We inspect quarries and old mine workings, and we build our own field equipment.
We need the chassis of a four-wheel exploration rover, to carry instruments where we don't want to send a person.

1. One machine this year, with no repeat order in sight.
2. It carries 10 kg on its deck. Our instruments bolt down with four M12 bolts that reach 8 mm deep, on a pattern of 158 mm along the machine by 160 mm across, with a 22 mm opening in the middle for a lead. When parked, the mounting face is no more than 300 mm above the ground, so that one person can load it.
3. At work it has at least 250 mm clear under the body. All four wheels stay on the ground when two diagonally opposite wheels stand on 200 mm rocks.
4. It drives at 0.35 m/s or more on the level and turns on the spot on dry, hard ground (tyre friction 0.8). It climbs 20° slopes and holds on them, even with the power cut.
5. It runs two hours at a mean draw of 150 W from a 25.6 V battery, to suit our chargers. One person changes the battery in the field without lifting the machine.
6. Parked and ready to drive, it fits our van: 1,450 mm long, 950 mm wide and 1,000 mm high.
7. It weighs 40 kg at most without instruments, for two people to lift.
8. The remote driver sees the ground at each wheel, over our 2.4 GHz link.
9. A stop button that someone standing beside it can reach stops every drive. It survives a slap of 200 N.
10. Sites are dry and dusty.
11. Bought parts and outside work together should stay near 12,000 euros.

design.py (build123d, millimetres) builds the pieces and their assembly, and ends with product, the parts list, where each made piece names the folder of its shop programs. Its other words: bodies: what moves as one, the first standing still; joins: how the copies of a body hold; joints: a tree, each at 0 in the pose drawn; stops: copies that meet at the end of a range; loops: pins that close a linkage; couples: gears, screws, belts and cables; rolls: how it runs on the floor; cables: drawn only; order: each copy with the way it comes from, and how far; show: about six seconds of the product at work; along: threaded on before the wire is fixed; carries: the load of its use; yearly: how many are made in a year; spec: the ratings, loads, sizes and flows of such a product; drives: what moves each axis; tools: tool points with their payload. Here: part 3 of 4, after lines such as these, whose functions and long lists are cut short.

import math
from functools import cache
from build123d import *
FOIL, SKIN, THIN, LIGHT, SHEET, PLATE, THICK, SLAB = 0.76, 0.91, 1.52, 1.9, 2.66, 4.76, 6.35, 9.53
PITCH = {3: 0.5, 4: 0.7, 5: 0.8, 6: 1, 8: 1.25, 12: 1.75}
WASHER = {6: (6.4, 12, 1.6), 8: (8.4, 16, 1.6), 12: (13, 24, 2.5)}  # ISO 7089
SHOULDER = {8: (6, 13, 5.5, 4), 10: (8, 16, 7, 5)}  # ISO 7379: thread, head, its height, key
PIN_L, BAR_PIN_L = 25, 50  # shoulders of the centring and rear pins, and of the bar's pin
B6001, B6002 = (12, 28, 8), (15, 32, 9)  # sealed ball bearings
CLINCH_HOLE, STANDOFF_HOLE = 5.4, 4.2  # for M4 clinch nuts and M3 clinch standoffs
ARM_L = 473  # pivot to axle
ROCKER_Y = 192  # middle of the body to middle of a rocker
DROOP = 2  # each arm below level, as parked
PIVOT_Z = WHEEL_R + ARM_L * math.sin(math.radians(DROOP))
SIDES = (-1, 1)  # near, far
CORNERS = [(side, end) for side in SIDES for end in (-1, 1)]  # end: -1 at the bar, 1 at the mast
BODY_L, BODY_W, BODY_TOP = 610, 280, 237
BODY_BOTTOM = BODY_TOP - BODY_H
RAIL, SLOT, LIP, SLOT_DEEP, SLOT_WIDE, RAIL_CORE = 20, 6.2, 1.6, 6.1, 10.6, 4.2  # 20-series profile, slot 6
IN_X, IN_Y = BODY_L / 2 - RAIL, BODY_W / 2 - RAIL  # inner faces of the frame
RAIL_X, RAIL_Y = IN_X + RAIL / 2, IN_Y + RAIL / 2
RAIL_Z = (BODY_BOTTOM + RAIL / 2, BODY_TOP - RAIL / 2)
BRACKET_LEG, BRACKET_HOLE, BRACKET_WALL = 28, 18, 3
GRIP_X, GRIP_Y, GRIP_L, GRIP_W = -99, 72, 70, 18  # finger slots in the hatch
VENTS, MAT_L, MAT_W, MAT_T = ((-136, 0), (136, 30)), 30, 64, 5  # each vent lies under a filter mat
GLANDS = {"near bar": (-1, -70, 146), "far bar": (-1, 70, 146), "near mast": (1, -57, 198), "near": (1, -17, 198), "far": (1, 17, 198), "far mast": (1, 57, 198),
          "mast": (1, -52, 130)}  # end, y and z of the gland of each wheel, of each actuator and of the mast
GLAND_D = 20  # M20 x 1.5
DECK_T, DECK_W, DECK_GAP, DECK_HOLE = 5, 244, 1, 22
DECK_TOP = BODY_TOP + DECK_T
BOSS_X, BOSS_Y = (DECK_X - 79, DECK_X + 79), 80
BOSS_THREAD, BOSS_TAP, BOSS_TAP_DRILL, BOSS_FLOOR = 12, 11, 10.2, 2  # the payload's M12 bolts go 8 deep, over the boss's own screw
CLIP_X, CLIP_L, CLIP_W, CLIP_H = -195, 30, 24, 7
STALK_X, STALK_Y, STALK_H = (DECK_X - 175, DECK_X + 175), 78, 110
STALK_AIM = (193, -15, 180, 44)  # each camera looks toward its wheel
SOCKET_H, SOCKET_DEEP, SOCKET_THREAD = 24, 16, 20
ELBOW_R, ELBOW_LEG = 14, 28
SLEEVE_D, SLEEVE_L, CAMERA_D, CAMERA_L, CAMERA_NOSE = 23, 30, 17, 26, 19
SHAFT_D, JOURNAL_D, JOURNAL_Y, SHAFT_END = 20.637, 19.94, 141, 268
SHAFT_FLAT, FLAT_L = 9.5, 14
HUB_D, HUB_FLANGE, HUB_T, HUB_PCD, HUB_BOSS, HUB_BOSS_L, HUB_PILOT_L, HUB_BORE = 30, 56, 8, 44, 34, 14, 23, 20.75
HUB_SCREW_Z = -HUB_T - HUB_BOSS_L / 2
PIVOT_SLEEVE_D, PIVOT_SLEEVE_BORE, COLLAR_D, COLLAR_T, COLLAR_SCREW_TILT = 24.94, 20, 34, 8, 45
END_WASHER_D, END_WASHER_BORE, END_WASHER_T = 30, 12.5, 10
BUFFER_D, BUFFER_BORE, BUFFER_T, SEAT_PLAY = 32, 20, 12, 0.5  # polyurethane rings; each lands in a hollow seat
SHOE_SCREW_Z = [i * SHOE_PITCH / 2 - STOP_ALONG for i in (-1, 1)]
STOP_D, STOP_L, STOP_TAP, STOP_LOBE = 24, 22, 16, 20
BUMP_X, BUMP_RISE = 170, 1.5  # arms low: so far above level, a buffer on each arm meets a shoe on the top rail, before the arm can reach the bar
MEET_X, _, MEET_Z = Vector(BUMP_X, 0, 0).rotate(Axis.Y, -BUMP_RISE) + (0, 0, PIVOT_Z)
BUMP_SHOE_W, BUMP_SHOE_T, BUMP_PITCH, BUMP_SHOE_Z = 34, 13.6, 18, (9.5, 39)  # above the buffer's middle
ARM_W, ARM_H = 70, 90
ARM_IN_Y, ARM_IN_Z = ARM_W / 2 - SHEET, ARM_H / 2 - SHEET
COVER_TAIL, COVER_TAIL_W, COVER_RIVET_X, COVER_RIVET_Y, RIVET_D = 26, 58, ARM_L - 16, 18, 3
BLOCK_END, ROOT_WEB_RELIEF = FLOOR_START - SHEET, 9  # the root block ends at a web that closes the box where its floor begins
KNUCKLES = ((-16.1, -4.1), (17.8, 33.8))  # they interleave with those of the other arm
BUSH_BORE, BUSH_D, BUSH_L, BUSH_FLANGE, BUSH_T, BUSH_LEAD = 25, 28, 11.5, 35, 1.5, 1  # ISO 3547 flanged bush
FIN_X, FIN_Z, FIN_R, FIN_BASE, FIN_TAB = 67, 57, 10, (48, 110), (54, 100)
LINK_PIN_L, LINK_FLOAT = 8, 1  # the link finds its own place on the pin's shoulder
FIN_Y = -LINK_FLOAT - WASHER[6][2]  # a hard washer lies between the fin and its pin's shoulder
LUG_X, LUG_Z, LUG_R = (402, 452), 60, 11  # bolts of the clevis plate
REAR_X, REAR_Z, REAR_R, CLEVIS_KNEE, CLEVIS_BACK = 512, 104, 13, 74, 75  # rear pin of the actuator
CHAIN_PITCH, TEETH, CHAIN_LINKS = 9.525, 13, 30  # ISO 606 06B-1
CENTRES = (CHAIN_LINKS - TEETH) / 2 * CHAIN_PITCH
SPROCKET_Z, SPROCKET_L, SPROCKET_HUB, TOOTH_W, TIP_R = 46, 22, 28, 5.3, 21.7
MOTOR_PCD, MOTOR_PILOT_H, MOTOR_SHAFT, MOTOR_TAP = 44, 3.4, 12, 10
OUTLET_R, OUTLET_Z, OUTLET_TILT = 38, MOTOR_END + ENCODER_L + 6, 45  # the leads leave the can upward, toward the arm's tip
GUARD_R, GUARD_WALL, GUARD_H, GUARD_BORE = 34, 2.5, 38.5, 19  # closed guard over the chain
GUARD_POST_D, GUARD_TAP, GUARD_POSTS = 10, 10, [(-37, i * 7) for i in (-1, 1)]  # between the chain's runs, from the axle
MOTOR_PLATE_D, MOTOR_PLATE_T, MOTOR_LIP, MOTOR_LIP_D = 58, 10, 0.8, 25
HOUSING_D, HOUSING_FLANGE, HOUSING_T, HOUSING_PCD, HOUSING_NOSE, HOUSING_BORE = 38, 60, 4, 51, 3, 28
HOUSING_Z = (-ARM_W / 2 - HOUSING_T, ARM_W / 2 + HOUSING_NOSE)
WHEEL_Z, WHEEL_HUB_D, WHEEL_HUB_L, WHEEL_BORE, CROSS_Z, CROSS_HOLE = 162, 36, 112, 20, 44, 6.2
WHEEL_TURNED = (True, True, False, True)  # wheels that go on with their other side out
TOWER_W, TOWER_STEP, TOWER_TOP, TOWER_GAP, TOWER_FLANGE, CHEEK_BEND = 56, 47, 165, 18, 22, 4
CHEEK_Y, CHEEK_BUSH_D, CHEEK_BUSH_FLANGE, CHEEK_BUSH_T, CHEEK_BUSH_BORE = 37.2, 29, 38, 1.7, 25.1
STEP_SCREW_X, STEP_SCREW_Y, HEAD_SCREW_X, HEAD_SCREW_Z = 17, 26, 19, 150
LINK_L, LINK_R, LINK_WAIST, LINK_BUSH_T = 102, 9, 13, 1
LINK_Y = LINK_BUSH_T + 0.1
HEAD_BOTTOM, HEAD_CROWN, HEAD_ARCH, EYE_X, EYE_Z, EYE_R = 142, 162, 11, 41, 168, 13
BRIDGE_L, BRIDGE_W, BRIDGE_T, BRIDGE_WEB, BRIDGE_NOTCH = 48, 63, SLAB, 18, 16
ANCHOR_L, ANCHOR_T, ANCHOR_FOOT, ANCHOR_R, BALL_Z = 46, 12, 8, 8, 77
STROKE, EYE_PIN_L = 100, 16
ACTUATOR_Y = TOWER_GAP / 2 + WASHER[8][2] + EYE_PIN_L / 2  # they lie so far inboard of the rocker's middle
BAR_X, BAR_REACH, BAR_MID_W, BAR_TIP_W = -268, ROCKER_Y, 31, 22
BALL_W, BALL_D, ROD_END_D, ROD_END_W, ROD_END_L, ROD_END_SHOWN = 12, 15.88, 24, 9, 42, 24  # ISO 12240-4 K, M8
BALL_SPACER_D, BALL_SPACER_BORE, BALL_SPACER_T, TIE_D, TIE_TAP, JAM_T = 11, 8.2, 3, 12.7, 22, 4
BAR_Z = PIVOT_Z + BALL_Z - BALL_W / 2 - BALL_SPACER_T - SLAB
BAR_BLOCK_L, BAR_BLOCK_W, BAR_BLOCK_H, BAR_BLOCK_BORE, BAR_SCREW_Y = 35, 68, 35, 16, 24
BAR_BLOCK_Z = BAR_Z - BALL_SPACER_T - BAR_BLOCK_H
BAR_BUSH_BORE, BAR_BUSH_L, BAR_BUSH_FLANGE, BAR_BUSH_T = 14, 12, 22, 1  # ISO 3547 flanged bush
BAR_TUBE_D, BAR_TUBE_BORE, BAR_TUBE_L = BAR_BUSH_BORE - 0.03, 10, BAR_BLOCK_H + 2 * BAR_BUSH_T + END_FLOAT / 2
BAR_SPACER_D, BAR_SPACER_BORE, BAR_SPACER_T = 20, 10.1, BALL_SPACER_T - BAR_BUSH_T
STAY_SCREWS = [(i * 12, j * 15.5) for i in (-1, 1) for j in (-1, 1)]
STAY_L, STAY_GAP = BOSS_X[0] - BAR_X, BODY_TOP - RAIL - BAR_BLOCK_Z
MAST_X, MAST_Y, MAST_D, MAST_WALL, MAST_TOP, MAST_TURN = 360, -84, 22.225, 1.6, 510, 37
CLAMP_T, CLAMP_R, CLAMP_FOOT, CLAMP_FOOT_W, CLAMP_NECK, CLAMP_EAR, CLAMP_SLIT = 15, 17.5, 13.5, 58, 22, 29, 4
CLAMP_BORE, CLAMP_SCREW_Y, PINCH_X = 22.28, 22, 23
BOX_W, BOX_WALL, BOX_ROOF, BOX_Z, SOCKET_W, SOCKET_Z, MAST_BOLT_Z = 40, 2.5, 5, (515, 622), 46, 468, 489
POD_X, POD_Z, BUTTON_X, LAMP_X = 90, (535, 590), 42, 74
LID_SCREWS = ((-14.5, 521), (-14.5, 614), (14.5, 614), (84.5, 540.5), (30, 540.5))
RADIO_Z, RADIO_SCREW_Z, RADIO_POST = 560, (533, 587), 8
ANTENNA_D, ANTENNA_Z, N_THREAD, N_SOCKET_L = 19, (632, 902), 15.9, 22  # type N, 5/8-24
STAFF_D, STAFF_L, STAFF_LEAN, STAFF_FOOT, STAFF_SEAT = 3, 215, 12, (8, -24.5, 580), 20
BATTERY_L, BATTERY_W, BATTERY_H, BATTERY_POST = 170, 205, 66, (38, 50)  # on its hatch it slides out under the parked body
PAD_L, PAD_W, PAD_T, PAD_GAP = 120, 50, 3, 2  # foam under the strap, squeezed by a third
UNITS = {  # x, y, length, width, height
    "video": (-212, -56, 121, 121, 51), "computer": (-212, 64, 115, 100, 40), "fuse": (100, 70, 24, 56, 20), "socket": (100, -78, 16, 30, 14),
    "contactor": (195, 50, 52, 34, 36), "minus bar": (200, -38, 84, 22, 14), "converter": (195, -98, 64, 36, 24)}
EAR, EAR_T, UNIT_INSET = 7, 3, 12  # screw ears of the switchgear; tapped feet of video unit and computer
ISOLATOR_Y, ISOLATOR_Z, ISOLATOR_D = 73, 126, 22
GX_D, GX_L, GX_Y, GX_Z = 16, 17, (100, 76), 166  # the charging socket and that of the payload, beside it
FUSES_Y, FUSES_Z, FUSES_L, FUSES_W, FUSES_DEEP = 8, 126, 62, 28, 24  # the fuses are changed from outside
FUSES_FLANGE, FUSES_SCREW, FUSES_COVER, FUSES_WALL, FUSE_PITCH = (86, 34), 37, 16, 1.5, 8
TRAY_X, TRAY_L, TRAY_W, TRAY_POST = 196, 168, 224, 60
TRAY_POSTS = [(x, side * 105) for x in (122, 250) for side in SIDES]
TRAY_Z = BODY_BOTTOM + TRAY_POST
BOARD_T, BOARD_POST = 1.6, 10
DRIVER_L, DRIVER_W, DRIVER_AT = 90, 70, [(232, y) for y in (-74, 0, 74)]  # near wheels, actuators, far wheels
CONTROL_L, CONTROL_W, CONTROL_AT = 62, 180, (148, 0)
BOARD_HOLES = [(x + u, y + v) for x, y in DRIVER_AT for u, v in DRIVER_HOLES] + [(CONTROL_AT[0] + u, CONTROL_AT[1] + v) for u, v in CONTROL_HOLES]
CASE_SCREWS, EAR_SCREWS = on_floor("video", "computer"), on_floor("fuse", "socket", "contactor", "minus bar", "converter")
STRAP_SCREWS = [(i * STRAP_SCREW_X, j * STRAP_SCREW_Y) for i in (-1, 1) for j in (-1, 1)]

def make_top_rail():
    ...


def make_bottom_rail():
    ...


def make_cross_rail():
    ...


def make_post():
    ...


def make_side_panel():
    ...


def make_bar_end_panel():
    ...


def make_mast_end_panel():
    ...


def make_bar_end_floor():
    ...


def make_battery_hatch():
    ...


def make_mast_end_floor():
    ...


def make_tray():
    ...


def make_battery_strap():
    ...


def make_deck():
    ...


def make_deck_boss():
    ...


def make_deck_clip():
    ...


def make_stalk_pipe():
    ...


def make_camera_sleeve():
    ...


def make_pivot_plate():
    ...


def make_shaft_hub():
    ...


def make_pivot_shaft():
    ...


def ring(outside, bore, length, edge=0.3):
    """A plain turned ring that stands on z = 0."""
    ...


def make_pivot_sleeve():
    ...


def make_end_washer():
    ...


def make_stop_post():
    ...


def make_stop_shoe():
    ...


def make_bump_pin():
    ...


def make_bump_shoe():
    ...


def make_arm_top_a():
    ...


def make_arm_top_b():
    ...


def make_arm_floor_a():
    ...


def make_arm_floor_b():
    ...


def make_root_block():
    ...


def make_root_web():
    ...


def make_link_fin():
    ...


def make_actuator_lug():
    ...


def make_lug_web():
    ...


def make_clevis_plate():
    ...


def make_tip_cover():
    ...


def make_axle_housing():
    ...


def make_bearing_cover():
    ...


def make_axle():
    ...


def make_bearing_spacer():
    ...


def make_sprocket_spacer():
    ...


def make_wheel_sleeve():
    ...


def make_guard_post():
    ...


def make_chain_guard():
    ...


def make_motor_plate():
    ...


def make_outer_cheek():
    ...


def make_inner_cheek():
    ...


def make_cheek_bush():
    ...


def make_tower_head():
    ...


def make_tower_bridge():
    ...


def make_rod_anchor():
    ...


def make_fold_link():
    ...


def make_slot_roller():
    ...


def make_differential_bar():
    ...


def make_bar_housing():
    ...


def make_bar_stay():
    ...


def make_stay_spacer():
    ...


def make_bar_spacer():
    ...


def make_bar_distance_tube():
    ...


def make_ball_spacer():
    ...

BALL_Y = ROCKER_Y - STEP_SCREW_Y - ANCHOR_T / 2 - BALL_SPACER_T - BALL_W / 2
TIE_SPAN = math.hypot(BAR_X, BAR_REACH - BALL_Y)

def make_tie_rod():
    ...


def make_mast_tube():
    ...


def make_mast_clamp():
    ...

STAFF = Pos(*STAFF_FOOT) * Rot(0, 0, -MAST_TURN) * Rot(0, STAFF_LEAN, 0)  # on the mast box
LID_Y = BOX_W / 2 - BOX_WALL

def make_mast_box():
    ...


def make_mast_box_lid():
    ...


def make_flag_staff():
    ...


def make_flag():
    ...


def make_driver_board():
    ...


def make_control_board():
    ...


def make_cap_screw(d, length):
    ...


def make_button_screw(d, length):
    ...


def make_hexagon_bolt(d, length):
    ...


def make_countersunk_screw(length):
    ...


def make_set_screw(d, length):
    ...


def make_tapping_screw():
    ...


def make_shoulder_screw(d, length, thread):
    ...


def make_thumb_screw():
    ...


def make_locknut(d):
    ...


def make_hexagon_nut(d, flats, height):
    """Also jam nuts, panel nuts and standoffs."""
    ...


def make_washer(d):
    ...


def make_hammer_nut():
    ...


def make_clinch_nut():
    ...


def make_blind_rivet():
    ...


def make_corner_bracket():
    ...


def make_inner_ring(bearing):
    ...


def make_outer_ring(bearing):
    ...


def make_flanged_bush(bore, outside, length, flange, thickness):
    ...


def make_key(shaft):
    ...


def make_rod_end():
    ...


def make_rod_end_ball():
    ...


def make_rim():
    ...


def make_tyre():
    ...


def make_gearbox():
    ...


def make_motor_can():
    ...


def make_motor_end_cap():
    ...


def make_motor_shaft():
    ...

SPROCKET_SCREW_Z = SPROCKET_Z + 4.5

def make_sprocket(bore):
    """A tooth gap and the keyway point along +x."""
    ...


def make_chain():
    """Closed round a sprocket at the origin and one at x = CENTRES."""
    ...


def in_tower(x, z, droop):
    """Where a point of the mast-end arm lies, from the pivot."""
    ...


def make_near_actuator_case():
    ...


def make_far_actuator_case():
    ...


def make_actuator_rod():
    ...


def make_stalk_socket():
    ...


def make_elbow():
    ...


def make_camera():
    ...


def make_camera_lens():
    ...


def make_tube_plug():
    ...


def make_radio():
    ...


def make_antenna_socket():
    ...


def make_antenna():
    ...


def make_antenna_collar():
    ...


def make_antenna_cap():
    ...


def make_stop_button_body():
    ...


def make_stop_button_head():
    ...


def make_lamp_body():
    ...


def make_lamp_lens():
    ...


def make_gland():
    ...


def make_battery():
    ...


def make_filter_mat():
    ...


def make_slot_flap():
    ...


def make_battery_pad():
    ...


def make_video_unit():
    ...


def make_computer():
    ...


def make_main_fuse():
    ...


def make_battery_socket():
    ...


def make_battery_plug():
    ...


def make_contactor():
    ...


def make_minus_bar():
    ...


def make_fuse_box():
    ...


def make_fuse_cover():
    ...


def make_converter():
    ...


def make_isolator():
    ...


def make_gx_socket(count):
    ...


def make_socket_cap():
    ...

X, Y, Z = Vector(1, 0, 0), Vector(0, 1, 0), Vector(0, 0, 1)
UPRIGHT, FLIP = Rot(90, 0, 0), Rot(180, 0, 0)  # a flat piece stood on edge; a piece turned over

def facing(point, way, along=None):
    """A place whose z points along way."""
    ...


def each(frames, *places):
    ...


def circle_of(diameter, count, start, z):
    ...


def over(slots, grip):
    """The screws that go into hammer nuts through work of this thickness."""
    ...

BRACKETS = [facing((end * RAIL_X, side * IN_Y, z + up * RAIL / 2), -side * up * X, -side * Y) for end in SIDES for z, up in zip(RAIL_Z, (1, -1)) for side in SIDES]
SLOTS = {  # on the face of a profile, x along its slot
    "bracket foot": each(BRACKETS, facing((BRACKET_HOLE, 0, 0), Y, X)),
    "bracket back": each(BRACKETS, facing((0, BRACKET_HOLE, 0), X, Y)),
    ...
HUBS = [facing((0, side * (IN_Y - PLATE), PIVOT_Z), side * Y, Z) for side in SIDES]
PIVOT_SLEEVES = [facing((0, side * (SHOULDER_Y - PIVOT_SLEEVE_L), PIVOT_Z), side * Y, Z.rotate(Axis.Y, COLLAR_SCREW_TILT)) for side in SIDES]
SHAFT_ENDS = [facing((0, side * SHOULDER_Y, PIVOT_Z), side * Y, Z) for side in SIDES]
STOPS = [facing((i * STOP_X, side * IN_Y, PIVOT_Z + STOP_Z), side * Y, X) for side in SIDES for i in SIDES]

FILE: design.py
STALKS = [Pos(STALK_X[end > 0], side * STALK_Y, DECK_TOP) * Rot(0, 0, aim) for (side, end), aim in zip(CORNERS, STALK_AIM)]
SLEEVES = each(STALKS, facing((ELBOW_LEG, 0, STALK_H), X, -Z))
GLAND_SEATS = [facing((end * (BODY_L / 2 + THIN), y, z), end * X, Y) for end, y, z in GLANDS.values()]
ISOLATOR = facing((BODY_L / 2, ISOLATOR_Y, ISOLATOR_Z), X, Z)
CHARGE, PAYLOAD = (facing((BODY_L / 2 + THIN, y, GX_Z), X, Y) for y in GX_Y)
FUSES = facing((BODY_L / 2 + THIN, FUSES_Y, FUSES_Z), X, Y)
FUSES_SCREWS = [FUSES * Pos(i * FUSES_SCREW, 0, 0) for i in (-1, 1)]
FLOOR = Pos(0, 0, BODY_BOTTOM - SHEET)
UNIT_AT = {name: Pos(x, y, BODY_BOTTOM) for name, (x, y, *_) in UNITS.items()}
BATTERY_PLUG = UNIT_AT["socket"] * Pos(0, 0, UNITS["socket"][-1])
BOARD_Z = TRAY_Z + BOARD_POST
DRIVERS, CONTROL = [Pos(x, y, BOARD_Z) for x, y in DRIVER_AT], Pos(*CONTROL_AT, BOARD_Z)
MAST = Pos(MAST_X, MAST_Y, 0) * Rot(0, 0, MAST_TURN)
CLAMPS = [Pos(MAST_X, MAST_Y, z) for z in RAIL_Z]
RADIO = MAST * facing((0, RADIO_POST - LID_Y, RADIO_Z), Y, -X)
BUTTON, LAMP = MAST * Pos(BUTTON_X, 0, POD_Z[1]), MAST * Pos(LAMP_X, 0, POD_Z[1])
AERIAL = MAST * Pos(0, 0, BOX_Z[1] - BOX_ROOF) * Rot(0, 0, 30)


# ---- rockers ----
def pin_height(droop):
    """Of the centring pin, above the pivot."""
    fin = in_tower(FIN_X, FIN_Z, droop)
    return fin.Z + math.sqrt(LINK_L ** 2 - fin.X ** 2)


TOWERS = [Pos(0, side * ROCKER_Y, PIVOT_Z) for side in SIDES]
CHEEKS = [tower * Rot(0, 0, 90 - 90 * side * face) for tower, side in zip(TOWERS, SIDES) for face in (-1, 1)]  # inner, outer
INNER, OUTER = CHEEKS[::2], CHEEKS[1::2]
HALVES = each(TOWERS, Rot(0, 0, 180), Rot(0, 0, 0))  # toward the bar, toward the mast
ARMS = each(HALVES, Rot(0, DROOP, 0))
OUTBOARD = [side * end for side, end in CORNERS]  # along each arm's own y
PIN_Z, FIN = pin_height(DROOP), in_tower(FIN_X, FIN_Z, DROOP)
LINKS = each(HALVES, facing((0, LINK_Y, PIN_Z), Y, FIN - PIN_Z * Z))
AXLE_SEATS = [arm * Pos(ARM_L, 0, 0) * Rot(-90 * way, 0, 0) for arm, way in zip(ARMS, OUTBOARD)]
MOTORS = each(AXLE_SEATS, Pos(-CENTRES, 0, 0))
MOTOR_CASES = [motor * Rot(0, 0, -(way + 1) * OUTLET_TILT) for motor, way in zip(MOTORS, OUTBOARD)]
BUMP_PINS = [arm * facing((BUMP_X, -way * ARM_IN_Y, 0), -way * Y) for arm, way in zip(ARMS, OUTBOARD)]
MOTOR_SHAFTS = each(MOTORS, Rot(0, 0, 90))
AXLES = each(AXLE_SEATS, Rot(0, 0, 90 - 180 / TEETH))
WHEELS = [axle * Pos(0, 0, WHEEL_Z) * Rot(180 * turned, 0, 0) for axle, turned in zip(AXLES, WHEEL_TURNED)]
AXLE_BEARINGS = each(AXLE_SEATS, Pos(0, 0, HOUSING_Z[0]), Pos(0, 0, HOUSING_Z[1] - B6002[2]))
MOTOR_BEARINGS = each(MOTORS, Pos(0, 0, ARM_W / 2 + MOTOR_PLATE_T - MOTOR_LIP - B6001[2]))
LIFTERS = [arm * Pos(0, -side * ACTUATOR_Y, 0) for arm, side in zip(ARMS[1::2], SIDES)]  # the plane of each actuator
LUG_PLANES = [frame * Pos(0, (side + 0.5) * THICK, 0) * UPRIGHT for frame, side in zip(LIFTERS, SIDES)]
EYE_SEATS = [tower * facing((EYE_X, -side * TOWER_GAP / 2, EYE_Z), -side * Y) for tower, side in zip(TOWERS, SIDES)]
REAR, EYE = in_tower(REAR_X, REAR_Z, DROOP), Vector(EYE_X, 0, EYE_Z)
SLOPE = Rot(0, math.degrees(math.atan2(EYE.Z - REAR.Z, REAR.X - EYE.X)), 0)
CASES, RODS = ([tower * Pos(end - side * ACTUATOR_Y * Y) * SLOPE for tower, side in zip(TOWERS, SIDES)] for end in (REAR, EYE))


def on_lifters(x, z, inboard, way=1):
    """Pins and bolts across the actuators' planes; they face inboard, or outboard with way -1."""
    return [frame * facing((x, -side * inboard, z), -side * way * Y, X) for frame, side in zip(LIFTERS, SIDES)]


# ---- differential ----
BAR = Pos(BAR_X, 0, BAR_Z)
BAR_BALLS = [BAR * Pos(0, side * BAR_REACH, SLAB + BALL_SPACER_T + BALL_W / 2) for side in SIDES]
TOWER_BALLS = [facing((0, side * BALL_Y, PIVOT_Z + BALL_Z), -side * Y, X) for side in SIDES]
TIES = [facing((a.position + b.position) / 2, b.position - a.position, Z) for a, b in zip(BAR_BALLS, TOWER_BALLS)]
ROD_ENDS = each(TIES, Pos(0, 0, -TIE_SPAN / 2) * FLIP * Rot(0, 0, 90), Pos(0, 0, TIE_SPAN / 2))
BAR_FOOT = BAR * Pos(0, 0, -BAR_TUBE_L - 2 * BAR_SPACER_T) * FLIP

PLACES = {
    "Post": [facing((end * RAIL_X, side * RAIL_Y, sum(RAIL_Z) / 2), Z, end * X) for end in SIDES for side in SIDES],
    "Bottom rail": [facing((0, side * RAIL_Y, RAIL_Z[0]), X, side * Y) for side in SIDES],
    "Top rail": [facing((0, side * RAIL_Y, RAIL_Z[1]), X, side * Y) for side in SIDES],
    "Cross rail": [facing((end * RAIL_X, 0, z), Y, X) for end in SIDES for z in RAIL_Z] + [facing((x, 0, RAIL_Z[1]), Y, X) for x in BOSS_X],
    "Rail screw": [facing((end * (BODY_L / 2 - SLOT_DEEP), side * RAIL_Y, z), end * X) for end in SIDES for side in SIDES for z in RAIL_Z]
    + [facing((x, side * (BODY_W / 2 - SLOT_DEEP), RAIL_Z[1]), side * Y) for side in SIDES for x in BOSS_X],
    "Corner bracket": BRACKETS,
    "Bracket screw, thread lock": over(SLOTS["bracket foot"] + SLOTS["bracket back"], BRACKET_WALL),
    "Hammer nut": sum(SLOTS.values(), []),
    "Side panel": [facing((0, side * BODY_W / 2, 0), side * Y, -side * X) for side in SIDES],
    "Bar-end panel": [facing((-BODY_L / 2 - THIN, 0, 0), X, Y)],
    "Mast-end panel": [facing((BODY_L / 2, 0, 0), X, Y)],
    "Panel screw, thread lock": over(SLOTS["side panel"], SKIN) + over(SLOTS["end panel"], THIN),
    "Bar-end floor": [FLOOR],
    "Battery hatch": [FLOOR],
    "Mast-end floor": [FLOOR],
    "Floor screw, thread lock": over(SLOTS["floor"], SHEET),
    "Deck": [Pos(0, 0, BODY_TOP)],
    "Deck boss": over(SLOTS["boss"], DECK_T),
    "Boss screw": over(SLOTS["boss"], DECK_T + BOSS_FLOOR),
    "Deck clip": SLOTS["clip"],
    "Clip screw": over(SLOTS["clip"], CLIP_H),
    "Thumb screw": over(SLOTS["thumb screw"], DECK_T),
    "Cable gland": GLAND_SEATS,
    "Gland nut": each(GLAND_SEATS, Pos(0, 0, -THIN) * FLIP),
    # stalks
    "Stalk socket": STALKS,
    "Stalk nut": each(STALKS, Pos(0, 0, -DECK_T) * FLIP),
    "Stalk pipe": each(STALKS, Pos(0, 0, SOCKET_H - SOCKET_DEEP)),
    "Stalk elbow": each(STALKS, Pos(0, 0, STALK_H)),
    "Camera sleeve": SLEEVES,
    "Camera": each(SLEEVES, Pos(0, 0, SLEEVE_L)),
    "Camera lens": each(SLEEVES, Pos(0, 0, SLEEVE_L)),
    "Camera set screw": each(SLEEVES, facing((CAMERA_D / 2 + 3, 0, SLEEVE_L / 2), X)),
    # pivot
    "Pivot plate": [Pos(0, y, 0) * UPRIGHT for y in (PLATE - IN_Y, IN_Y)],
    "Plate screw, thread lock": over(SLOTS["pivot plate"], PLATE),
    "Shaft hub": HUBS,
    "Hub screw, thread lock": each(HUBS, *circle_of(HUB_PCD, 4, 45, PLATE)),
    "Hub set screw": each(HUBS, facing((SHAFT_FLAT + 8, 0, HUB_SCREW_Z), X)),
    "Pivot shaft": [facing((0, 0, PIVOT_Z), Y, Z)],
    "Pivot sleeve": PIVOT_SLEEVES,
    "Collar set screw": each(PIVOT_SLEEVES, facing((JOURNAL_D / 2 + 6, 0, -COLLAR_T / 2), X)),
    "End washer": SHAFT_ENDS,
    "Shaft nut": each(SHAFT_ENDS, Pos(0, 0, END_WASHER_T)),
    "Stop post": STOPS,
    "Stop buffer": each(STOPS, Pos(0, 0, STOP_L)),
    "Stop screw, thread lock": each(STOPS, Pos(0, 0, -PLATE) * FLIP),
    "Stop shoe": each(INNER, Pos(0, CHEEK_Y + SHEET + SLAB, 0) * UPRIGHT),
    "Shoe screw, thread lock": each(INNER, *[facing((0, CHEEK_Y, z), -Y) for z in SHOE_SCREW_Z]),
    "Bump pin": BUMP_PINS,
    "Bump buffer": each(BUMP_PINS, Pos(0, 0, SHEET)),
    "Bump shoe": [facing((end * MEET_X, side * (BODY_W / 2 + SKIN), MEET_Z), side * Y, -side * X) for side, end in CORNERS],
    "Bump screw, thread lock": over(SLOTS["bump shoe"], SKIN + BUMP_SHOE_T),
    # arms
    "Arm top A": ARMS[::3],
    "Arm floor A": ARMS[::3],
    "Arm top B": ARMS[1:3],
    "Arm floor B": ARMS[1:3],
    "Root block": ARMS,
    "Root web": each(ARMS, Plane.YZ.offset(BLOCK_END).location),
    "Link fin": each(ARMS, Pos(0, FIN_Y, 0) * UPRIGHT),
    "Pivot bush": each(ARMS, facing((0, KNUCKLES[0][0], 0), -Y), facing((0, KNUCKLES[1][1], 0), Y)),
    "Tip cover": ARMS,
    "Cover rivet": each(ARMS, *[facing((COVER_RIVET_X, side * COVER_RIVET_Y, -ARM_H / 2), -Z) for side in SIDES]),
    "Actuator lug": LUG_PLANES,
    "Lug web": LUG_PLANES,
    "Clevis plate": each(LIFTERS, Pos(0, THICK / 2, 0) * UPRIGHT),
    "Long clevis bolt": on_lifters(LUG_X[0], LUG_Z, THICK / 2),
    "Clevis bolt": on_lifters(LUG_X[1], LUG_Z, THICK / 2),
    "Clevis nut": sorted([place for x in LUG_X for place in on_lifters(x, LUG_Z, -1.5 * THICK, -1)], key=lambda place: place.position.Y > 0),
    # wheel drives
    "Axle housing": AXLE_SEATS,
    "Bearing cover": each(AXLE_SEATS, Pos(0, 0, HOUSING_Z[0] - THIN)),
    "Housing screw": each(AXLE_SEATS, *each(circle_of(HOUSING_PCD, 3, 0, HOUSING_Z[0] - THIN), FLIP)),
    "Housing nut": each(AXLE_SEATS, *circle_of(HOUSING_PCD, 3, 0, -ARM_IN_Y)),
    "Axle bearing outer": AXLE_BEARINGS,
    "Axle bearing inner": AXLE_BEARINGS,
    "Axle": AXLES,
    "Bearing spacer": each(AXLES, Pos(0, 0, HOUSING_Z[0] + B6002[2])),
    "Sprocket spacer": each(AXLES, Pos(0, 0, HOUSING_Z[1])),
    "Axle sprocket": AXLES,
    "Axle key": AXLES,
    "Axle washer": each(AXLES, Pos(0, 0, HOUSING_Z[0]) * FLIP),
    "Axle nut": each(AXLES, Pos(0, 0, HOUSING_Z[0] - WASHER[12][2]) * FLIP),
    "Rim": WHEELS,
    "Tyre": WHEELS,
    "Wheel sleeve": each(AXLES, Pos(0, 0, WHEEL_Z - WHEEL_HUB_L / 2) * FLIP, Pos(0, 0, WHEEL_Z + WHEEL_HUB_L / 2)),
    "Cross bolt": each(AXLES, facing((WHEEL_HUB_D / 2, 0, WHEEL_Z - CROSS_Z), X)),
    "Cross nut": each(AXLES, facing((-WHEEL_HUB_D / 2, 0, WHEEL_Z - CROSS_Z), -X)),
    "Gearbox": MOTOR_CASES,
    "Motor can": MOTOR_CASES,
    "Motor end cap": MOTOR_CASES,
    "Motor shaft": MOTOR_SHAFTS,
    "Motor plate": each(MOTORS, Pos(0, 0, ARM_W / 2)),
    "Motor screw": each(MOTORS, *circle_of(MOTOR_PCD, 4, 45, ARM_W / 2 + MOTOR_PLATE_T)),
    "Motor bearing outer": MOTOR_BEARINGS,
    "Motor bearing inner": MOTOR_BEARINGS,
    "Motor key": MOTOR_SHAFTS,
    "Motor sprocket": MOTOR_SHAFTS,
    "Sprocket set screw": each(MOTOR_SHAFTS, facing((0, MOTOR_SHAFT / 2 + 8, SPROCKET_SCREW_Z), Y)),
    "Chain": MOTORS,
    "Guard post": each(AXLE_SEATS, *[Pos(x, y, ARM_W / 2) for x, y in GUARD_POSTS]),
    "Chain guard": each(AXLE_SEATS, Pos(0, 0, ARM_W / 2)),
    "Guard screw, thread lock": each(AXLE_SEATS, *[Pos(x, y, ARM_W / 2 + GUARD_H) for x, y in GUARD_POSTS]),
    # towers
    "Inner cheek": INNER,
    "Outer cheek": OUTER,
    "Cheek bush": each(CHEEKS, facing((0, CHEEK_Y, 0), Y)),
    "Tower head": each(TOWERS, UPRIGHT),
    "Head screw, thread lock": each(CHEEKS, *[facing((i * HEAD_SCREW_X, TOWER_GAP / 2 + SHEET, HEAD_SCREW_Z), Y) for i in SIDES]),
    "Tower bridge": each(TOWERS, Pos(0, 0, TOWER_STEP - BRIDGE_T)),
    "Step screw, thread lock": each(OUTER, *[Pos(i * STEP_SCREW_X, STEP_SCREW_Y, TOWER_STEP + SHEET) for i in SIDES]),
    "Rod anchor": each(INNER, Pos(0, STEP_SCREW_Y, 0) * UPRIGHT),
    "Anchor screw": each(INNER, *[Pos(i * STEP_SCREW_X, STEP_SCREW_Y, TOWER_STEP + SHEET + ANCHOR_FOOT) for i in SIDES]),
    "Centring pin": each(INNER, facing((0, -PIN_L / 2, PIN_Z), Y)),
    "Slot roller": each(CHEEKS, facing((0, 0, PIN_Z), Y)),
    "Centring washer": each(OUTER, facing((0, PIN_L / 2, PIN_Z), Y)),
    "Centring nut": each(OUTER, facing((0, PIN_L / 2 + WASHER[6][2], PIN_Z), Y)),
    "Fold link": LINKS,
    "Link bush": each(LINKS, FLIP, Pos(LINK_L, 0, 0) * FLIP),
    "Link pin": each(ARMS, facing((FIN_X, -LINK_FLOAT, FIN_Z), Y)),
    "Link washer": each(ARMS, facing((FIN_X, FIN_Y, FIN_Z), Y)),
    "Link nut": each(ARMS, facing((FIN_X, FIN_Y - THICK, FIN_Z), -Y)),
    # actuators
    "Near actuator": CASES[:1],
    "Far actuator": CASES[1:],
    "Actuator rod": RODS,
    "Eye washer": EYE_SEATS,
    "Eye pin": each(EYE_SEATS, Pos(0, 0, WASHER[8][2])),
    "Rear pin": on_lifters(REAR_X, REAR_Z, -PIN_L / 2),
    "Rear washer": on_lifters(REAR_X, REAR_Z, -PIN_L / 2, -1),
    "Rear nut": on_lifters(REAR_X, REAR_Z, -PIN_L / 2 - WASHER[8][2], -1),
    # differential
    "Bar housing": [Pos(BAR_X, 0, BAR_BLOCK_Z)],
    "Bar housing screw": over(SLOTS["bar housing"], BAR_BLOCK_L),
    "Bar stay": [Pos(BAR_X, 0, BAR_BLOCK_Z - SLAB)],
    "Stay spacer": SLOTS["stay"],
    "Stay screw": [Pos(BAR_X + x, y, BAR_BLOCK_Z - SLAB) * FLIP for x, y in STAY_SCREWS] + over(SLOTS["stay"], STAY_GAP + SLAB),
    "Bar bush": [Pos(BAR_X, 0, BAR_BLOCK_Z) * FLIP, Pos(BAR_X, 0, BAR_BLOCK_Z + BAR_BLOCK_H)],
    "Bar distance tube": [BAR * Pos(0, 0, -BAR_TUBE_L - BAR_SPACER_T)],
    "Bar spacer": [BAR_FOOT * Pos(0, 0, -BAR_SPACER_T), BAR * FLIP],
    "Differential bar": [BAR],
    "Bar pin": [BAR * Pos(0, 0, SLAB - BAR_PIN_L)],
    "Bar washer": [BAR_FOOT],
    "Bar nut": [BAR_FOOT * Pos(0, 0, WASHER[8][2])],
    "Tie rod": TIES,
    "Rod end": ROD_ENDS,
    "Jam nut": each(ROD_ENDS, Pos(0, 0, -ROD_END_SHOWN)),
    "Rod end ball": [ball for pair in zip(BAR_BALLS, TOWER_BALLS) for ball in pair],
    "Ball spacer": [ball * Pos(0, 0, -BALL_W / 2 - BALL_SPACER_T) for pair in zip(BAR_BALLS, TOWER_BALLS) for ball in pair],

    "Bar tip screw": each(BAR_BALLS, Pos(0, 0, BALL_W / 2)),
    "Anchor bolt": each(TOWER_BALLS, Pos(0, 0, BALL_W / 2)),
    # mast
    "Mast clamp": CLAMPS,
    "Clamp screw": over(SLOTS["mast"], THIN + CLAMP_FOOT),
    "Pinch screw": each(CLAMPS, facing((PINCH_X, -CLAMP_NECK / 2, 0), -Y)),
    "Mast tube": [MAST],
    "Tube plug": [MAST * Pos(0, 0, BODY_BOTTOM)],
    "Mast box": [MAST],
    "Mast bolt": [MAST * facing((-SOCKET_W / 2, 0, MAST_BOLT_Z), -X)],
    "Mast nut": [MAST * facing((SOCKET_W / 2, 0, MAST_BOLT_Z), X)],
    "Mast box lid": [MAST * Pos(0, BOX_W / 2, 0) * UPRIGHT],
    "Lid screw": [MAST * facing((x, BOX_W / 2, z), Y) for x, z in LID_SCREWS],
    "Radio": [RADIO],
    "Radio screw": [RADIO * Pos(0, z - RADIO_Z, 2.5) for z in RADIO_SCREW_Z],
    "Antenna socket": [AERIAL],
    "Antenna nut": [AERIAL * Pos(0, 0, BOX_ROOF)],
    "Antenna": [MAST],
    "Antenna collar": [MAST],
    "Antenna cap": [MAST],
    "Stop button": [BUTTON],
    "Stop button head": [BUTTON],
    "Lamp": [LAMP],
    "Lamp lens": [LAMP],
    "Panel nut": each((BUTTON, LAMP), Pos(0, 0, -BOX_ROOF) * FLIP),
    "Flag staff": [MAST * STAFF],
    "Flag": [MAST * STAFF * Pos(0, 0.2 - STAFF_D / 2, 0) * UPRIGHT],
    # inside the body
    "Clinch nut": [Pos(x, y, BODY_BOTTOM - SHEET) * FLIP for x, y in EAR_SCREWS + STRAP_SCREWS],
    "Battery": [Pos(0, 0, BODY_BOTTOM)],
    "Battery strap": [Pos(0, 0, BODY_BOTTOM)],
    "Battery pad": [Pos(0, 0, BODY_BOTTOM + BATTERY_H + PAD_GAP)],
    "Filter mat": [Pos(x, y, BODY_BOTTOM) for x, y in VENTS],
    "Slot flap": [Pos(GRIP_X, side * GRIP_Y, BODY_BOTTOM) for side in SIDES],
    "Video unit": [UNIT_AT["video"]],
    "Computer": [UNIT_AT["computer"]],
    "Main fuse": [UNIT_AT["fuse"]],
    "Contactor": [UNIT_AT["contactor"]],
    "Battery socket": [UNIT_AT["socket"]],
    "Battery plug": [BATTERY_PLUG],
    "Minus bar": [UNIT_AT["minus bar"]],
    "Converter": [UNIT_AT["converter"]],
    "Unit screw, thread lock": [Pos(x, y, BODY_BOTTOM + grip) for points, grip in ((EAR_SCREWS, EAR_T), (STRAP_SCREWS, THIN)) for x, y in points]
    + [Pos(x, y, BODY_BOTTOM - SHEET) * FLIP for x, y in CASE_SCREWS + TRAY_POSTS],
    "Isolator": [ISOLATOR],
    "Isolator nut": [ISOLATOR * Pos(0, 0, THIN)],
    "Charging socket": [CHARGE],
    "Payload socket": [PAYLOAD],
    "Socket nut": each((CHARGE, PAYLOAD), Pos(0, 0, -THIN) * FLIP),
    "Socket cap": [CHARGE, PAYLOAD],
    "Fuse box": [FUSES],
    "Fuse cover": [FUSES],
    "Fuse box nut": each(FUSES_SCREWS, Pos(0, 0, -THIN) * FLIP),
    "Fuse box screw, thread lock": each(FUSES_SCREWS, Pos(0, 0, EAR_T)),
    "Tray post": [Pos(x, y, BODY_BOTTOM) for x, y in TRAY_POSTS],
    "Tray": [Pos(0, 0, TRAY_Z)],
    "Tray screw, thread lock": [Pos(x, y, TRAY_Z + LIGHT) for x, y in TRAY_POSTS],
    "Board standoff": [Pos(x, y, TRAY_Z) for x, y in BOARD_HOLES],
    "Driver board": DRIVERS,
    "Control board": [CONTROL],
    "Board screw": [Pos(x, y, BOARD_Z + BOARD_T) for x, y in BOARD_HOLES]}


def placed(name, piece):
    return [place * piece for place in PLACES[name]]


if __name__ == "__main__":
    assembly = Compound(children=[
        *placed("Post", make_post()),  # Post
        *placed("Bottom rail", make_bottom_rail()),  # Bottom rail
        *placed("Top rail", make_top_rail()),  # Top rail
        *placed("Cross rail", make_cross_rail()),  # Cross rail
        *placed("Rail screw", make_cap_screw(5, 25)),  # Rail screw
        *placed("Corner bracket", make_corner_bracket()),  # Corner bracket
        *placed("Bracket screw, thread lock", make_cap_screw(5, 8)),  # Bracket screw, thread lock
        *placed("Hammer nut", make_hammer_nut()),  # Hammer nut
        *placed("Side panel", make_side_panel()),  # Side panel
        *placed("Bar-end panel", make_bar_end_panel()),  # Bar-end panel
        *placed("Mast-end panel", make_mast_end_panel()),  # Mast-end panel
        *placed("Panel screw, thread lock", make_button_screw(5, 6)),  # Panel screw, thread lock
        *placed("Bar-end floor", make_bar_end_floor()),  # Bar-end floor
        *placed("Battery hatch", make_battery_hatch()),  # Battery hatch
        *placed("Mast-end floor", make_mast_end_floor()),  # Mast-end floor
        *placed("Floor screw, thread lock", make_button_screw(5, 8)),  # Floor screw, thread lock
        *placed("Deck", make_deck()),  # Deck
        *placed("Deck boss", make_deck_boss()),  # Deck boss
        *placed("Boss screw", make_cap_screw(5, 12)),  # Boss screw
        *placed("Deck clip", make_deck_clip()),  # Deck clip
        *placed("Clip screw", make_countersunk_screw(12)),  # Clip screw
        *placed("Thumb screw", make_thumb_screw()),  # Thumb screw
        *placed("Cable gland", make_gland()),  # Cable gland
        *placed("Gland nut", make_hexagon_nut(GLAND_D, 24, 5)),  # Gland nut
        *placed("Stalk socket", make_stalk_socket()),  # Stalk socket
        *placed("Stalk nut", make_hexagon_nut(SOCKET_THREAD, 24, 5)),  # Stalk nut
        *placed("Stalk pipe", make_stalk_pipe()),  # Stalk pipe
        *placed("Stalk elbow", make_elbow()),  # Stalk elbow
        *placed("Camera sleeve", make_camera_sleeve()),  # Camera sleeve
        *placed("Camera", make_camera()),  # Camera
        *placed("Camera lens", make_camera_lens()),  # Camera lens
        *placed("Camera set screw", make_set_screw(3, 3)),  # Camera set screw
        *placed("Pivot plate", make_pivot_plate()),  # Pivot plate
        *placed("Plate screw, thread lock", make_cap_screw(5, 10)),  # Plate screw, thread lock
        *placed("Shaft hub", make_shaft_hub()),  # Shaft hub
        *placed("Hub screw, thread lock", make_cap_screw(5, 12)),  # Hub screw, thread lock
        *placed("Hub set screw", make_set_screw(6, 8)),  # Hub set screw
        *placed("Pivot shaft", make_pivot_shaft()),  # Pivot shaft
        *placed("Pivot sleeve", make_pivot_sleeve()),  # Pivot sleeve
        *placed("Collar set screw", make_set_screw(4, 6)),  # Collar set screw
        *placed("End washer", make_end_washer()),  # End washer
        *placed("Shaft nut", make_locknut(12)),  # Shaft nut
        *placed("Stop post", make_stop_post()),  # Stop post
        *placed("Stop buffer", ring(BUFFER_D, BUFFER_BORE, BUFFER_T, 0)),  # Stop buffer
        *placed("Stop screw, thread lock", make_cap_screw(8, 16)),  # Stop screw, thread lock
        *placed("Stop shoe", make_stop_shoe()),  # Stop shoe
        *placed("Shoe screw, thread lock", make_button_screw(5, 10)),  # Shoe screw, thread lock
        *placed("Bump pin", make_bump_pin()),  # Bump pin
        *placed("Bump buffer", ring(BUFFER_D, BUFFER_BORE, BUFFER_T, 0)),  # Bump buffer
        *placed("Bump shoe", make_bump_shoe()),  # Bump shoe
        *placed("Bump screw, thread lock", make_countersunk_screw(20)),  # Bump screw, thread lock
        *placed("Arm top A", make_arm_top_a()),  # Arm top A
        *placed("Arm floor A", make_arm_floor_a()),  # Arm floor A
        *placed("Arm top B", make_arm_top_b()),  # Arm top B
        *placed("Arm floor B", make_arm_floor_b()),  # Arm floor B
        *placed("Root block", make_root_block()),  # Root block
        *placed("Root web", make_root_web()),  # Root web
        *placed("Link fin", make_link_fin()),  # Link fin
        *placed("Pivot bush", make_flanged_bush(BUSH_BORE, BUSH_D, BUSH_L, BUSH_FLANGE, BUSH_T)),  # Pivot bush
        *placed("Tip cover", make_tip_cover()),  # Tip cover
        *placed("Cover rivet", make_blind_rivet()),  # Cover rivet
        *placed("Actuator lug", make_actuator_lug()),  # Actuator lug
        *placed("Lug web", make_lug_web()),  # Lug web
        *placed("Clevis plate", make_clevis_plate()),  # Clevis plate
        *placed("Long clevis bolt", make_hexagon_bolt(8, 50)),  # Long clevis bolt
        *placed("Clevis bolt", make_cap_screw(8, 25)),  # Clevis bolt
        *placed("Clevis nut", make_locknut(8)),  # Clevis nut
        *placed("Axle housing", make_axle_housing()),  # Axle housing
        *placed("Bearing cover", make_bearing_cover()),  # Bearing cover
        *placed("Housing screw", make_cap_screw(4, 16)),  # Housing screw
        *placed("Housing nut", make_locknut(4)),  # Housing nut
        *placed("Axle bearing outer", make_outer_ring(B6002)),  # Axle bearing outer
        *placed("Axle bearing inner", make_inner_ring(B6002)),  # Axle bearing inner
        *placed("Axle", make_axle()),  # Axle
        *placed("Bearing spacer", make_bearing_spacer()),  # Bearing spacer
        *placed("Sprocket spacer", make_sprocket_spacer()),  # Sprocket spacer
        *placed("Axle sprocket", make_sprocket(15)),  # Axle sprocket
        *placed("Axle key", make_key(15)),  # Axle key
        *placed("Axle washer", make_washer(12)),  # Axle washer
        *placed("Axle nut", make_locknut(12)),  # Axle nut
        *placed("Rim", make_rim()),  # Rim
        *placed("Tyre", make_tyre()),  # Tyre
        *placed("Wheel sleeve", make_wheel_sleeve()),  # Wheel sleeve
        *placed("Cross bolt", make_cap_screw(6, 45)),  # Cross bolt
        *placed("Cross nut", make_locknut(6)),  # Cross nut
        *placed("Gearbox", make_gearbox()),  # Gearbox
        *placed("Motor can", make_motor_can()),  # Motor can
        *placed("Motor end cap", make_motor_end_cap()),  # Motor end cap
        *placed("Motor shaft", make_motor_shaft()),  # Motor shaft
        *placed("Motor plate", make_motor_plate()),  # Motor plate
        *placed("Motor screw", make_hexagon_bolt(5, 20)),  # Motor screw
        *placed("Motor bearing outer", make_outer_ring(B6001)),  # Motor bearing outer
        *placed("Motor bearing inner", make_inner_ring(B6001)),  # Motor bearing inner
        *placed("Motor key", make_key(MOTOR_SHAFT)),  # Motor key
        *placed("Motor sprocket", make_sprocket(MOTOR_SHAFT)),  # Motor sprocket
        *placed("Sprocket set screw", make_set_screw(5, 8)),  # Sprocket set screw
        *placed("Chain", make_chain()),  # Chain
        *placed("Guard post", make_guard_post()),  # Guard post
        *placed("Chain guard", make_chain_guard()),  # Chain guard
        *placed("Guard screw, thread lock", make_button_screw(4, 10)),  # Guard screw, thread lock
        *placed("Inner cheek", make_inner_cheek()),  # Inner cheek
        *placed("Outer cheek", make_outer_cheek()),  # Outer cheek
        *placed("Cheek bush", make_cheek_bush()),  # Cheek bush
        *placed("Tower head", make_tower_head()),  # Tower head
        *placed("Head screw, thread lock", make_button_screw(5, 10)),  # Head screw, thread lock
        *placed("Tower bridge", make_tower_bridge()),  # Tower bridge
        *placed("Step screw, thread lock", make_button_screw(5, 10)),  # Step screw, thread lock
        *placed("Rod anchor", make_rod_anchor()),  # Rod anchor
        *placed("Anchor screw", make_button_screw(5, 16)),  # Anchor screw
        *placed("Centring pin", make_shoulder_screw(8, PIN_L, 11)),  # Centring pin
        *placed("Slot roller", make_slot_roller()),  # Slot roller
        *placed("Centring washer", make_washer(6)),  # Centring washer
        *placed("Centring nut", make_locknut(6)),  # Centring nut
        *placed("Fold link", make_fold_link()),  # Fold link
        *placed("Link bush", make_flanged_bush(8, 10, 5.5, 15, LINK_BUSH_T)),  # Link bush
        *placed("Link pin", make_shoulder_screw(8, LINK_PIN_L, 11)),  # Link pin
        *placed("Link washer", make_washer(6)),  # Link washer
        *placed("Link nut", make_hexagon_nut(6, 10, 3)),  # Link nut
        *placed("Near actuator", make_near_actuator_case()),  # Near actuator
        *placed("Far actuator", make_far_actuator_case()),  # Far actuator
        *placed("Actuator rod", make_actuator_rod()),  # Actuator rod
        *placed("Eye washer", make_washer(8)),  # Eye washer
        *placed("Eye pin", make_shoulder_screw(10, EYE_PIN_L, 13)),  # Eye pin
        *placed("Rear pin", make_shoulder_screw(10, PIN_L, 13)),  # Rear pin
        *placed("Rear washer", make_washer(8)),  # Rear washer
        *placed("Rear nut", make_locknut(8)),  # Rear nut
        *placed("Bar housing", make_bar_housing()),  # Bar housing
        *placed("Bar housing screw", make_cap_screw(5, 40)),  # Bar housing screw
        *placed("Bar stay", make_bar_stay()),  # Bar stay
        *placed("Stay spacer", make_stay_spacer()),  # Stay spacer
        *placed("Stay screw", make_cap_screw(5, 20)),  # Stay screw
        *placed("Bar bush", make_flanged_bush(BAR_BUSH_BORE, BAR_BLOCK_BORE, BAR_BUSH_L, BAR_BUSH_FLANGE, BAR_BUSH_T)),  # Bar bush
        *placed("Bar distance tube", make_bar_distance_tube()),  # Bar distance tube
        *placed("Bar spacer", make_bar_spacer()),  # Bar spacer
        *placed("Differential bar", make_differential_bar()),  # Differential bar
        *placed("Bar pin", make_shoulder_screw(10, BAR_PIN_L, 13)),  # Bar pin
        *placed("Bar washer", make_washer(8)),  # Bar washer
        *placed("Bar nut", make_locknut(8)),  # Bar nut
        *placed("Tie rod", make_tie_rod()),  # Tie rod
        *placed("Rod end", make_rod_end()),  # Rod end
        *placed("Jam nut", make_hexagon_nut(8, 13, JAM_T)),  # Jam nut
        *placed("Rod end ball", make_rod_end_ball()),  # Rod end ball
        *placed("Ball spacer", make_ball_spacer()),  # Ball spacer
        *placed("Bar tip screw", make_button_screw(8, 25)),  # Bar tip screw
        *placed("Anchor bolt", make_cap_screw(8, 25)),  # Anchor bolt
        *placed("Mast clamp", make_mast_clamp()),  # Mast clamp
        *placed("Clamp screw", make_cap_screw(5, 20)),  # Clamp screw
        *placed("Pinch screw", make_cap_screw(5, 20)),  # Pinch screw
        *placed("Mast tube", make_mast_tube()),  # Mast tube
        *placed("Tube plug", make_tube_plug()),  # Tube plug
        *placed("Mast box", make_mast_box()),  # Mast box
        *placed("Mast bolt", make_cap_screw(4, 55)),  # Mast bolt
        *placed("Mast nut", make_locknut(4)),  # Mast nut
        *placed("Mast box lid", make_mast_box_lid()),  # Mast box lid
        *placed("Lid screw", make_tapping_screw()),  # Lid screw
        *placed("Radio", make_radio()),  # Radio
        *placed("Radio screw", make_tapping_screw()),  # Radio screw
        *placed("Antenna socket", make_antenna_socket()),  # Antenna socket
        *placed("Antenna nut", make_hexagon_nut(N_THREAD, 19, 3)),  # Antenna nut
        *placed("Antenna", make_antenna()),  # Antenna
        *placed("Antenna collar", make_antenna_collar()),  # Antenna collar
        *placed("Antenna cap", make_antenna_cap()),  # Antenna cap
        *placed("Stop button", make_stop_button_body()),  # Stop button
        *placed("Stop button head", make_stop_button_head()),  # Stop button head
        *placed("Lamp", make_lamp_body()),  # Lamp
        *placed("Lamp lens", make_lamp_lens()),  # Lamp lens
        *placed("Panel nut", make_hexagon_nut(16, 19, 3)),  # Panel nut
        *placed("Flag staff", make_flag_staff()),  # Flag staff
        *placed("Flag", make_flag()),  # Flag
        *placed("Clinch nut", make_clinch_nut()),  # Clinch nut
        *placed("Battery", make_battery()),  # Battery
        *placed("Battery strap", make_battery_strap()),  # Battery strap
        *placed("Battery pad", make_battery_pad()),  # Battery pad
        *placed("Filter mat", make_filter_mat()),  # Filter mat
        *placed("Slot flap", make_slot_flap()),  # Slot flap
        *placed("Video unit", make_video_unit()),  # Video unit
        *placed("Computer", make_computer()),  # Computer
        *placed("Main fuse", make_main_fuse()),  # Main fuse
        *placed("Contactor", make_contactor()),  # Contactor
        *placed("Battery socket", make_battery_socket()),  # Battery socket
        *placed("Battery plug", make_battery_plug()),  # Battery plug
        *placed("Minus bar", make_minus_bar()),  # Minus bar
        *placed("Converter", make_converter()),  # Converter
        *placed("Unit screw, thread lock", make_button_screw(4, 8)),  # Unit screw, thread lock
        *placed("Isolator", make_isolator()),  # Isolator
        *placed("Isolator nut", make_hexagon_nut(ISOLATOR_D, 27, 4)),  # Isolator nut
        *placed("Charging socket", make_gx_socket(3)),  # Charging socket
        *placed("Payload socket", make_gx_socket(2)),  # Payload socket
        *placed("Socket nut", make_hexagon_nut(GX_D, 19, 3)),  # Socket nut
        *placed("Socket cap", make_socket_cap()),  # Socket cap
        *placed("Fuse box", make_fuse_box()),  # Fuse box
        *placed("Fuse cover", make_fuse_cover()),  # Fuse cover
        *placed("Fuse box nut", make_clinch_nut()),  # Fuse box nut
        *placed("Fuse box screw, thread lock", make_button_screw(4, 8)),  # Fuse box screw, thread lock
        *placed("Tray post", make_hexagon_nut(4, 7, TRAY_POST)),  # Tray post
        *placed("Tray", make_tray()),  # Tray
        *placed("Tray screw, thread lock", make_button_screw(4, 8)),  # Tray screw, thread lock
        *placed("Board standoff", ring(STANDOFF_HOLE, 3, BOARD_POST, 0)),  # Board standoff
        *placed("Driver board", make_driver_board()),  # Driver board
        *placed("Control board", make_control_board()),  # Control board
        *placed("Board screw", make_button_screw(3, 6)),  # Board screw
    ])

# ======== the product ========
CORNER_NAMES, SIDE_NAMES = ("near bar", "near mast", "far bar", "far mast"), ("near", "far")
ALU, SHEET_ALU, STAINLESS = "aluminium 6061-T6", "aluminium 5052-H32", "stainless steel 304"
BRIGHT, GREY, BLACK = "aluminium", "#c4c6c6 paint", "black plastic"


def made(material, finish, *names):
    return {name: {"folder": name.lower().replace(" ", "_").replace("-", "_"), "material": material, "finish": finish} for name in names}


def standard(name, *uses, finish="zinc steel"):
    return {use: {"bought": name, "finish": finish} for use in uses}


def bought(name, material, finish, grams, *threads):
    return {"bought": name, "material": material, "finish": finish, "grams": grams, "threads": list(threads)}


def thread(male, d, start, end, pitch=None, at=Pos()):
    return {"male": male, "d": d, "pitch": pitch or PITCH[d], "from": point(at, 0, 0, start), "to": point(at, 0, 0, end)}


def point(frame, *local):
    return [round(v, 3) for v in (frame * Pos(*local or (0, 0, 0))).position]


def way(frame, local=Z):
    return [round(v, 6) for v in (frame * Pos(local)).position - frame.position]


def shoulder_screw(d, length, thread_length, grams, more=""):
    m = SHOULDER[d][0]
    return bought(f"shoulder screw {d} x {length}, M{m}, ISO 7379, 12.9{more}", "steel", "zinc steel", grams, thread(True, m, 0, -thread_length))


def panel_nut(name, material, finish, grams, d, pitch, height):
    return bought(name, material, finish, grams, thread(False, d, 0, height, pitch))


WHEEL = "barrow wheel 350 x 80, foam tyre with chevron lugs on an 8-inch rim, bore 20"
GEARMOTOR = "planetary gear motor 52 mm, 24 V 65 W 3.9 A, 230:1, 16 N m at 23.5 rpm, with power-off spring brake 0.1 N m (4 W) and Hall encoder"
ACTUATOR = "electric linear actuator 24 V 3 A, 1500 N, 7 mm/s, stroke 100, self-locking worm, end switches and potentiometer"
ROD_END = "rod end M8 male, ISO 12240-4 series K, lined"
CAMERA = "camera sensor head 1080p, 110 degrees, with lead"
ANTENNA = "omnidirectional antenna 2.4 GHz, 6 dBi, type N"
STOP_BUTTON = "emergency stop button 16 mm, 30 mm head, twist release, 2 NC, 24 V 3 A"
LAMP_UNIT = "signal lamp unit with blue LEDs, 24 V 1 W, for a 16 mm hole"
BUFFER = "polyurethane ring buffer 20 x 32 x 12, 90 Shore A"
FUSE_BOX = "panel fuse box with push-on cover, three feeds, mini blade fuses 2 x 15 A, 10 A, 3 x 5 A and 3 A, 32 V"
BATTERY_CONNECTOR = "XT60 connector pair 60 A, the socket with mounting ears"
PIECES = {
    **made("aluminium 6063-T6", BRIGHT, "Post", "Bottom rail", "Top rail", "Cross rail"),
    **made(SHEET_ALU, "black paint", "Side panel", "Bar-end panel", "Mast-end panel"),
    **made(SHEET_ALU, BRIGHT, "Bar-end floor", "Battery hatch", "Mast-end floor", "Tray", "Battery strap"),
    **made(SHEET_ALU, GREY, "Arm top A", "Arm top B", "Arm floor A", "Arm floor B", "Link fin", "Actuator lug", "Lug web", "Root web", "Bearing cover"),
    **made(SHEET_ALU, "copper", "Tip cover"),
    **made(ALU, GREY, "Root block", "Clevis plate", "Bump pin", "Guard post"),
    **made(ALU, "black paint", "Bump shoe"),
    **made(ALU, BRIGHT, "Pivot sleeve"),  # hard anodised
    **made(ALU, BRIGHT, "Deck boss", "Deck clip", "Camera sleeve", "Pivot plate", "Shaft hub", "Stop post", "Axle housing", "Bearing spacer", "Sprocket spacer",
           "Wheel sleeve", "Motor plate", "Tower head", "Tower bridge", "Rod anchor", "Bar housing", "Differential bar", "Tie rod",
           "Bar stay", "Stay spacer", "Mast clamp", "Mast tube", "Stop shoe"),
    **made("alloy steel 42CrMo4", "zinc steel", "Pivot shaft", "Axle"),  # bar as sold, quenched and tempered
    **made(STAINLESS, "stainless steel", "End washer", "Ball spacer", "Fold link"),
    **made("stainless steel 420", "chrome", "Inner cheek", "Outer cheek"),
    **made("stainless steel 420", "stainless steel", "Slot roller"),
    **made("stainless steel 420", "stainless steel", "Bar distance tube", "Bar spacer"),  # bar as sold, quenched and tempered
    **made("acetal (POM)", "white plastic", "Cheek bush"),
    **made("acrylic", "#2c2f38 plastic", "Deck"),
    **made("PVC", "white plastic", "Stalk pipe"),
    **made("PVC", BLACK, "Flag staff"),
    **made("PA12", BLACK, "Mast box", "Mast box lid", "Chain guard"),
    **made("fabric", "#d9a521 plastic", "Flag"),
    **made("FR4", "green plastic", "Driver board", "Control board"),
    # Every screw in metal that has no locknut is set with medium thread lock, except those that hold the acrylic deck.
    **standard("ISO4762 M4x16", "Housing screw"), **standard("ISO4762 M4x55", "Mast bolt"),
    **standard("ISO4762 M5x8", "Bracket screw, thread lock"), **standard("ISO4762 M5x10", "Plate screw, thread lock"), **standard("ISO4762 M5x12", "Hub screw, thread lock", "Boss screw"),
    **standard("ISO4017 M5x20", "Motor screw"),  # a spanner reaches them under the chain, to set its tension
    **standard("ISO4762 M5x20", "Clamp screw", "Pinch screw", "Stay screw"),
    **standard("ISO4762 M5x25", "Rail screw"), **standard("ISO4762 M5x40", "Bar housing screw"), **standard("ISO4762 M8x16", "Stop screw, thread lock"),
    **standard("ISO4762 M6x45", "Cross bolt", finish="blackened steel"), **standard("ISO7040 M6", "Cross nut", finish="blackened steel"),
    **standard("ISO4762 M8x25", "Clevis bolt", "Anchor bolt"), **standard("ISO4017 M8x50", "Long clevis bolt"),
    **standard("ISO7380 M4x10", "Guard screw, thread lock"),
    **standard("ISO7380 M3x6", "Board screw"), **standard("ISO7380 M4x8", "Unit screw, thread lock", "Tray screw, thread lock", "Fuse box screw, thread lock"),
    **standard("ISO7380 M5x6", "Panel screw, thread lock", finish="blackened steel"),
    **standard("ISO7380 M5x8", "Floor screw, thread lock"), **standard("ISO7380 M5x10", "Head screw, thread lock", "Step screw, thread lock", "Shoe screw, thread lock"),
    **standard("ISO7380 M5x16", "Anchor screw"),
    **standard("ISO7380 M8x25", "Bar tip screw"), **standard("ISO10642 M5x12", "Clip screw"), **standard("ISO10642 M5x20", "Bump screw, thread lock"),
    **standard("TAPPING 2.9x9.5", "Lid screw", "Radio screw", finish="blackened steel"),
    **standard("ISO4026 M3x3", "Camera set screw"), **standard("ISO4026 M4x6", "Collar set screw"), **standard("ISO4026 M5x8", "Sprocket set screw"),
    **standard("ISO4026 M6x8", "Hub set screw"),
    **standard("ISO10511 M4", "Housing nut", "Mast nut"), **standard("ISO7040 M6", "Centring nut"), **standard("ISO7040 M8", "Clevis nut", "Rear nut", "Bar nut"),
    **standard("ISO7040 M12", "Shaft nut", "Axle nut"), **standard("ISO4035 M6", "Link nut"), **standard("ISO4035 M8", "Jam nut"),
    **standard("ISO7089 M6", "Centring washer", "Link washer"), **standard("ISO7089 M8", "Eye washer", "Rear washer", "Bar washer"),  # 300 HV
    **standard("ISO7089 M12", "Axle washer"),
    **standard("CLINCH M4", "Clinch nut", "Fuse box nut"), **standard("STANDOFF M3x10", "Board standoff"),
    **standard("BEARING 6001", "Motor bearing outer", "Motor bearing inner", finish="steel"),
    **standard("BEARING 6002", "Axle bearing outer", "Axle bearing inner", finish="steel"),
    "Hammer nut": bought("T-slot nut M5 for 20-series profile, slot 6", "steel", "zinc steel", 1, thread(False, 5, -0.3, -4.7)),
    "Corner bracket": bought("corner bracket 28 x 28 for profile 20, die-cast", "aluminium", BRIGHT, 10),
    "Thumb screw": bought("knurled thumb screw DIN 464 M5 x 10", "brass", "brass", 16, thread(True, 5, 0, -10)),
    "Cover rivet": {**bought("blind rivet ISO 15977 3 x 6, dome head", "aluminium", BRIGHT, 0.3), "set": True},
    "Tray post": panel_nut("hexagon standoff M4 x 60, female-female", "brass", "nickel", 14, 4, PITCH[4], TRAY_POST),
    "Centring pin": shoulder_screw(8, PIN_L, 11, 17),
    "Link pin": shoulder_screw(8, LINK_PIN_L, 11, 11, ", thread lock"),
    "Eye pin": shoulder_screw(10, EYE_PIN_L, 13, 25, ", thread lock"),
    "Rear pin": shoulder_screw(10, PIN_L, 13, 31),
    "Bar pin": shoulder_screw(10, BAR_PIN_L, 13, 46),
    "Pivot bush": bought("flanged composite bush 25 x 28 x 11.5, flange 35", "steel", "steel", 16),
    "Link bush": bought("flanged composite bush 8 x 10 x 5.5, flange 15", "steel", "steel", 2),
    "Bar bush": bought("flanged composite bush 14 x 16 x 12, flange 22", "steel", "steel", 6),
    "Stop buffer": bought(BUFFER, "TPU", "black rubber", 7),
    "Bump buffer": bought(BUFFER, "TPU", "black rubber", 7),
    "Axle key": bought("parallel key 5 x 5 x 20, DIN 6885 A", "steel", "steel", 3.7),
    "Motor key": bought("parallel key 4 x 4 x 20, DIN 6885 A", "steel", "steel", 2.4),
    "Axle sprocket": bought("sprocket 06B-1, 13 teeth, hub on both sides, bore 15 with keyway", "steel", "steel", 92),
    "Motor sprocket": bought("sprocket 06B-1, 13 teeth, hub on both sides, bore 12 with keyway and set screw", "steel", "steel", 102,
                             thread(False, 5, MOTOR_SHAFT / 2, SPROCKET_HUB / 2, at=facing((0, 0, SPROCKET_SCREW_Z), Y))),
    "Chain": bought("roller chain 06B-1, simplex, 30 pitches", "steel", "#55524c paint", 117),
    "Rod end": bought(ROD_END, "steel", "zinc steel", 22, thread(True, 8, -17, -ROD_END_L)),
    "Rod end ball": bought(ROD_END, "steel", "chrome", 10),
    "Rim": bought(WHEEL, "PP", BLACK, 590),
    "Tyre": bought(WHEEL, "polyurethane foam", "#f2d40f plastic", 1310),
    "Gearbox": bought(GEARMOTOR, "steel", "dark grey paint", 680, *[thread(False, 5, 0, -MOTOR_TAP, at=at) for at in circle_of(MOTOR_PCD, 4, 45, ARM_IN_Y)]),
    "Motor can": bought(GEARMOTOR, "steel", "#34373d paint", 600),
    "Motor end cap": bought(GEARMOTOR, "aluminium", BRIGHT, 38),
    "Motor shaft": bought(GEARMOTOR, "steel", "steel", 48),
    "Near actuator": bought(ACTUATOR, "PA6-GF30 and aluminium", BLACK, 1600),
    "Far actuator": bought(ACTUATOR, "PA6-GF30 and aluminium", BLACK, 1600),
    "Actuator rod": bought(ACTUATOR, "stainless steel", "chrome", 300),
    "Cable gland": bought("cable gland M20 x 1.5, with a seal for several wires", "PA6", BLACK, 11, thread(True, GLAND_D, 0, -9, 1.5)),
